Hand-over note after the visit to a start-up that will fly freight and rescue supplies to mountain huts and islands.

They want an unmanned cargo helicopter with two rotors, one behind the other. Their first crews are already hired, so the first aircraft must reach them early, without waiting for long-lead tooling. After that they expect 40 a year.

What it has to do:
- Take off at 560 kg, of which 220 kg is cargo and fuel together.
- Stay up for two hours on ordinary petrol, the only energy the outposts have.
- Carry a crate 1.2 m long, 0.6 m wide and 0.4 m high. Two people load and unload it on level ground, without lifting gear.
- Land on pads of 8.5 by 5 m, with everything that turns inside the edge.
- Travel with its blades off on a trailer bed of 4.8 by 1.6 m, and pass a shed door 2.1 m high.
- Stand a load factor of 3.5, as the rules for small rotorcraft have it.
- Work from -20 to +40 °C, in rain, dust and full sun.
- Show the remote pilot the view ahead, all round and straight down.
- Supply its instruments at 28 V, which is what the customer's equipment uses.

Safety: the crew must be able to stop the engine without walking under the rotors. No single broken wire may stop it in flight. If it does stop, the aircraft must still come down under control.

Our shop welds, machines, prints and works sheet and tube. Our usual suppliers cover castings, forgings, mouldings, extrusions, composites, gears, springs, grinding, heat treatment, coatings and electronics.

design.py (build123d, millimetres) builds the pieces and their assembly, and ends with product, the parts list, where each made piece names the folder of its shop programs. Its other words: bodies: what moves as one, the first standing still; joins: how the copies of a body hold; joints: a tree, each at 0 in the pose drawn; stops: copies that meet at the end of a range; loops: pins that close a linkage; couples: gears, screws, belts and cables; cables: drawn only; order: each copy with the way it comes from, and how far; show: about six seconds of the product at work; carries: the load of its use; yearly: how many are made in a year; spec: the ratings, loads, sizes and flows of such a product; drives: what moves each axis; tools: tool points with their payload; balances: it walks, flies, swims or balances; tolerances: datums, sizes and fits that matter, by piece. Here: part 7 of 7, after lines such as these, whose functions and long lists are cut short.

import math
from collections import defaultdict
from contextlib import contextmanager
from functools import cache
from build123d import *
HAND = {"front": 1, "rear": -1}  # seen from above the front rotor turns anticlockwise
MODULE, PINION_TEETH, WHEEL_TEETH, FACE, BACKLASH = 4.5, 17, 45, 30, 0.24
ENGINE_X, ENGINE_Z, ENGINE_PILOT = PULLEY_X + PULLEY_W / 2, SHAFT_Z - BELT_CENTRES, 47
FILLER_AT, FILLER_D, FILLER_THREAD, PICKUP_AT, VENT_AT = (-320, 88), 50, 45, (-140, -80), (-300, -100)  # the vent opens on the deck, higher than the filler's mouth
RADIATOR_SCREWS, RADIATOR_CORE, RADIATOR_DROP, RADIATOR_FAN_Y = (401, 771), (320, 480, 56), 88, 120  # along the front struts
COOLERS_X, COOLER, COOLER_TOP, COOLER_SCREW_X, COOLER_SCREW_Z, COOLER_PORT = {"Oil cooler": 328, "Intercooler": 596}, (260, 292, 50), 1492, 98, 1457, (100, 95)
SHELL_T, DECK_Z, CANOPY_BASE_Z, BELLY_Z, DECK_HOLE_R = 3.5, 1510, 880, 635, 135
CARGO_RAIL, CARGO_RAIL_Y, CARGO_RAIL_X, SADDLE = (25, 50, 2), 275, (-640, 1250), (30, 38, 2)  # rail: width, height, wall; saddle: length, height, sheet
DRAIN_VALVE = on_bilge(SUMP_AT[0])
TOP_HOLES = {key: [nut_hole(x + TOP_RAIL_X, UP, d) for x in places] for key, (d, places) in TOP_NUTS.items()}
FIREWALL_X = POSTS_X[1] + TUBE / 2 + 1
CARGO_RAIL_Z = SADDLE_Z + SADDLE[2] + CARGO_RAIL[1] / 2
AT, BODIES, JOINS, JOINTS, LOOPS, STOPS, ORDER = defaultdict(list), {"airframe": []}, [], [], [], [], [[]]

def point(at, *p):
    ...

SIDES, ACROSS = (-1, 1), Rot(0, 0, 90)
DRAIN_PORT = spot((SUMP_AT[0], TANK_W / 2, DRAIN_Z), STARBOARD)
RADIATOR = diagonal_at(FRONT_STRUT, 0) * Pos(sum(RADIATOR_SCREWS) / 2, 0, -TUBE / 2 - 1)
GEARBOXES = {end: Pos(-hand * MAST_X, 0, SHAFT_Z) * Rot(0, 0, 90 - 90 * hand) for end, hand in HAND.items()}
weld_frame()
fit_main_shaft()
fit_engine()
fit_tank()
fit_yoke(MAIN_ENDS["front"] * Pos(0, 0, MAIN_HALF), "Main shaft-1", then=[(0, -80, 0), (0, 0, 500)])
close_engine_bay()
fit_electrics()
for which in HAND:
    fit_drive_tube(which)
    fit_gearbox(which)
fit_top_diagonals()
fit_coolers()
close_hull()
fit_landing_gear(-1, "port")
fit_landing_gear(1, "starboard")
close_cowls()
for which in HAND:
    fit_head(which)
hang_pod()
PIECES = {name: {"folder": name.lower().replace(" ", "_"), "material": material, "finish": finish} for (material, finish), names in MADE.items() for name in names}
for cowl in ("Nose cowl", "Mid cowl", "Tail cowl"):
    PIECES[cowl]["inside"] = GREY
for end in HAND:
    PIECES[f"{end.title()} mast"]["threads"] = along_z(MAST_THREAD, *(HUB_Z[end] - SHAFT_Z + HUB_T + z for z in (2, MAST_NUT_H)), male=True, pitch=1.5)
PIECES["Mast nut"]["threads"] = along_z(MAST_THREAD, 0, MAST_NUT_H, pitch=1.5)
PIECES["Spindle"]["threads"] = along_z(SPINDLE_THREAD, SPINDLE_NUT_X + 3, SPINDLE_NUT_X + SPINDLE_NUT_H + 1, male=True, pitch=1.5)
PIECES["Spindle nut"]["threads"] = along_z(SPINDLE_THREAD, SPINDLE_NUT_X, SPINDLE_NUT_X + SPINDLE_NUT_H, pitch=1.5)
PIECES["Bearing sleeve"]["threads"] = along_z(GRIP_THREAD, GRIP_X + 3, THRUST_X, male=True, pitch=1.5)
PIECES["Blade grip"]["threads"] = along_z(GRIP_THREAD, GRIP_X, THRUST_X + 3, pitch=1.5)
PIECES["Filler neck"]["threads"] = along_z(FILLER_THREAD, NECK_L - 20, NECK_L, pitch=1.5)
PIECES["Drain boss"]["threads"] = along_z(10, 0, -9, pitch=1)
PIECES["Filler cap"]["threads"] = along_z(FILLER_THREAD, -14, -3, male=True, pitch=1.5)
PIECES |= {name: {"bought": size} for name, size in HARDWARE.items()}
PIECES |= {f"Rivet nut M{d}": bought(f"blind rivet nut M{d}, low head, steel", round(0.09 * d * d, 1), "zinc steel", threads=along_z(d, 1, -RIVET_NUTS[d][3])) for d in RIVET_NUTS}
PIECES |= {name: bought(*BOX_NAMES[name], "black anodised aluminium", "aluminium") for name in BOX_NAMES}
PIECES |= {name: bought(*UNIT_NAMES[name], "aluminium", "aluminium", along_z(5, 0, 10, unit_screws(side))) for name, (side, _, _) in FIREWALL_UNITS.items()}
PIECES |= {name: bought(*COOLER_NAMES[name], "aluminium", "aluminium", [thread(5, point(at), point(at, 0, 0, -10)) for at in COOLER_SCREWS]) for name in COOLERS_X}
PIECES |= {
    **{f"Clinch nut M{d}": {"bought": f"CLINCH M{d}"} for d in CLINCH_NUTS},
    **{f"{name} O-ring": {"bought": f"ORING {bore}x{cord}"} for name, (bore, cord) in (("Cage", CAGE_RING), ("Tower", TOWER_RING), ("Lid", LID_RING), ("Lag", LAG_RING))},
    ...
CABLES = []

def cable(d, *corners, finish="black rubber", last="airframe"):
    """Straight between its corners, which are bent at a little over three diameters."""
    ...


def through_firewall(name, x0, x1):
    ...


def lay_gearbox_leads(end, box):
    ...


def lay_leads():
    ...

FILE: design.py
def lay_hoses():
    (x, y), under, (dx, dy) = PICKUP_AT, COOLER_TOP - COOLER[2], COOLER_PORT
    oil, air = COOLERS_X.values()
    cable(10, (x, y + 16, 1183), (x, 40, 1183), (-70, 120, 1183), (-70, 210, 1183), (-35, 255, 1140), (-35, 255, 1035))
    cable(6, (x - 16, y, 1183), (VENT_AT[0] + 50, y, 1183), (*VENT_AT, 1215), (*VENT_AT, DECK_Z - 18))
    cable(6, *(point(DRAIN_PORT, 0, 0, z) for z in (17, 60)), *(point(DRAIN_VALVE, 0, 0, -z) for z in (50, 19)))
    cable(10, *through_firewall("fuel", FIREWALL_X, 200), (300, 255, 1045), (535, 255, 1045), (535, 150, 1045))
    for side, name in zip(SIDES, ("coolant", "return")):
        end = 335 + 15 * side
        cable(25, *(point(RADIATOR, u - RADIATOR_CORE[0] / 2, -205 * side, -RADIATOR_DROP - RADIATOR_CORE[2] / 2) for u in (0, -115)), (-790, 240 * side, 708), through_firewall(name, 0, end)[1], (end, 240 * side, ENGINE_Z - 136))
    cable(8, (74, 235, 1130), (410, 235, 1130), (410, 235, 1000), (385, 255, 975), (385, 255, ENGINE_Z - 14))
    cable(12, *through_firewall("oil feed", FIREWALL_X, 215), (215, -120, 1065), (215, -120, ENGINE_Z + 65))
    cable(12, *through_firewall("oil return", FIREWALL_X, oil - dx), (oil - dx, -130, 1180), (oil - dx, 60, 1180), (oil - dx, dy, 1260), (oil - dx, dy, under))
    cable(12, (oil + dx, dy, under), (oil + dx, dy, 1150), (oil + dx, 0, 1060), (oil + dx, 0, ENGINE_Z + 20))
    cable(40, (84, -280, 955), (300, -295, 955), (702, -295, 949), (702, -150, 949))
    cable(30, (695, -60, ENGINE_Z + 87), (695, -60, 1110), (air + dx, -dy, 1230), (air + dx, -dy, under))
    cable(30, (air - dx, -dy, under), (air - dx, -dy, 1250), (535, -dy, 1150), (535, -dy, ENGINE_Z + 160))


for which, frame in GEARBOXES.items():
    lay_gearbox_leads(which, frame)
lay_leads()
lay_hoses()
ACTUATORS = [f"{end} actuator {k + 1}" for end in HAND for k in range(3)]
ROTOR_TURN = 360 * WHEEL_TEETH / PINION_TEETH


def flight(turns, seconds, front=(0, 0, 0), rear=(0, 0, 0), pan=0, tilt=0):
    return {"move": {"engine": round(turns * ROTOR_TURN), **dict(zip(ACTUATORS, front + rear)), "camera pan": pan, "camera tilt": tilt}, "seconds": seconds, "steady": True}


product = {
    "name": "Tandem-rotor cargo helicopter",
    "yearly": 40,
    "balances": True,
    "pieces": PIECES,
    "bodies": BODIES,
    "joins": JOINS,
    "joints": JOINTS,
    "loops": LOOPS,
    "stops": STOPS,
    "tolerances": {"together": [[f"{end.title()} blade", "Blade root"] for end in HAND]},
    "couples": [{"follows": "main shaft", "drive": "engine", "between": ["Shaft pulley-1", "Engine pulley-1"], "belt": "Belt-1"},
                *({"follows": f"{end} rotor", "drive": "main shaft", "ratio": PINION_TEETH / WHEEL_TEETH, "between": [f"Bevel wheel-{k + 1}", f"Bevel pinion-{k + 1}"]} for k, end in enumerate(HAND))],
    "drives": [{"joint": "engine", "by": ["Engine-1", "Engine clutch-1"], "rated": 440, "peak": 470, "speed": 13680},
               *({"joint": name, "by": [f"Actuator case-{k + 1}", f"Actuator rod-{k + 1}"], "rated": 1500, "peak": 2000, "speed": 100, "brake": True} for k, name in enumerate(ACTUATORS)),
               {"joint": "camera pan", "by": ["Camera base-1", "Camera yoke-1"], "rated": 0.8, "peak": 1.5, "speed": 60},
               {"joint": "camera tilt", "by": ["Camera yoke-1", "Camera ball-1"], "rated": 0.8, "peak": 1.5, "speed": 60}],
    "tools": [{"on": "Cargo rail-1", "at": [0, 0, CARGO_RAIL_Z + CARGO_RAIL[1] / 2], "payload_kg": 220}],
    "carries": [{"on": ["Cargo rail-1", "Cargo rail-2"], "newtons": 2160}],
    # One rail, 28 V, with two bolted feeds, of which either flies the aircraft: the battery (15 Ah), and the generator (60 A) through the engine controller. Both stand ahead of the firewall; the starter has its own lead.
    # The power board shares it out, each lead with its fuse and the CAN pair: six actuators with their own drivers and encoders (8 A peak, 2 A mean, each), two flight computers (0.5 A, each with a
    # satellite antenna), radio (1 A, two antennas), camera (3 A), tail camera (0.2 A), two lamps (0.1 A), two fuel pumps (2 A), two radiator fans (7 A), two gear oil coolers (2 A), engine controller (6 A).
    # The engine controller drives the fans of oil cooler and intercooler (4 A). Each gear oil cooler reports its oil and its mast's speed pickup; the level sender reports to the port computer.
    # Stop: called by the pilot, or by the crew's hand-held sender once the aircraft has landed, the radio pulls in a relay on the power board that cuts ignition and pumps. At rest it is closed, so no broken lead stops the engine in flight.
    # Nothing switches the actuators off but the battery's isolator: they must lower the pitch for autorotation.
    # Hoses for fuel, the tank's vent and drain, oil, coolant and charge air stand among the cables, and the ties that hold them to the frame aren't drawn
    "cables": CABLES,
    "order": ORDER[0],
    "show": [flight(0.5, 1), flight(1.5, 1.2, (20, 20, 20), (20, 20, 20), -40, -45), flight(2.5, 1.2, (14, 14, 14), (26, 26, 26), 40, -80),
             flight(3.5, 1.2, (23, 16, 9), (23, 16, 9), 90, -30), flight(4.5, 1.2, (8, 8, 8), (8, 8, 8)), flight(5, 1)],
    "spec": {"grams": 340000, "volts": 28}}
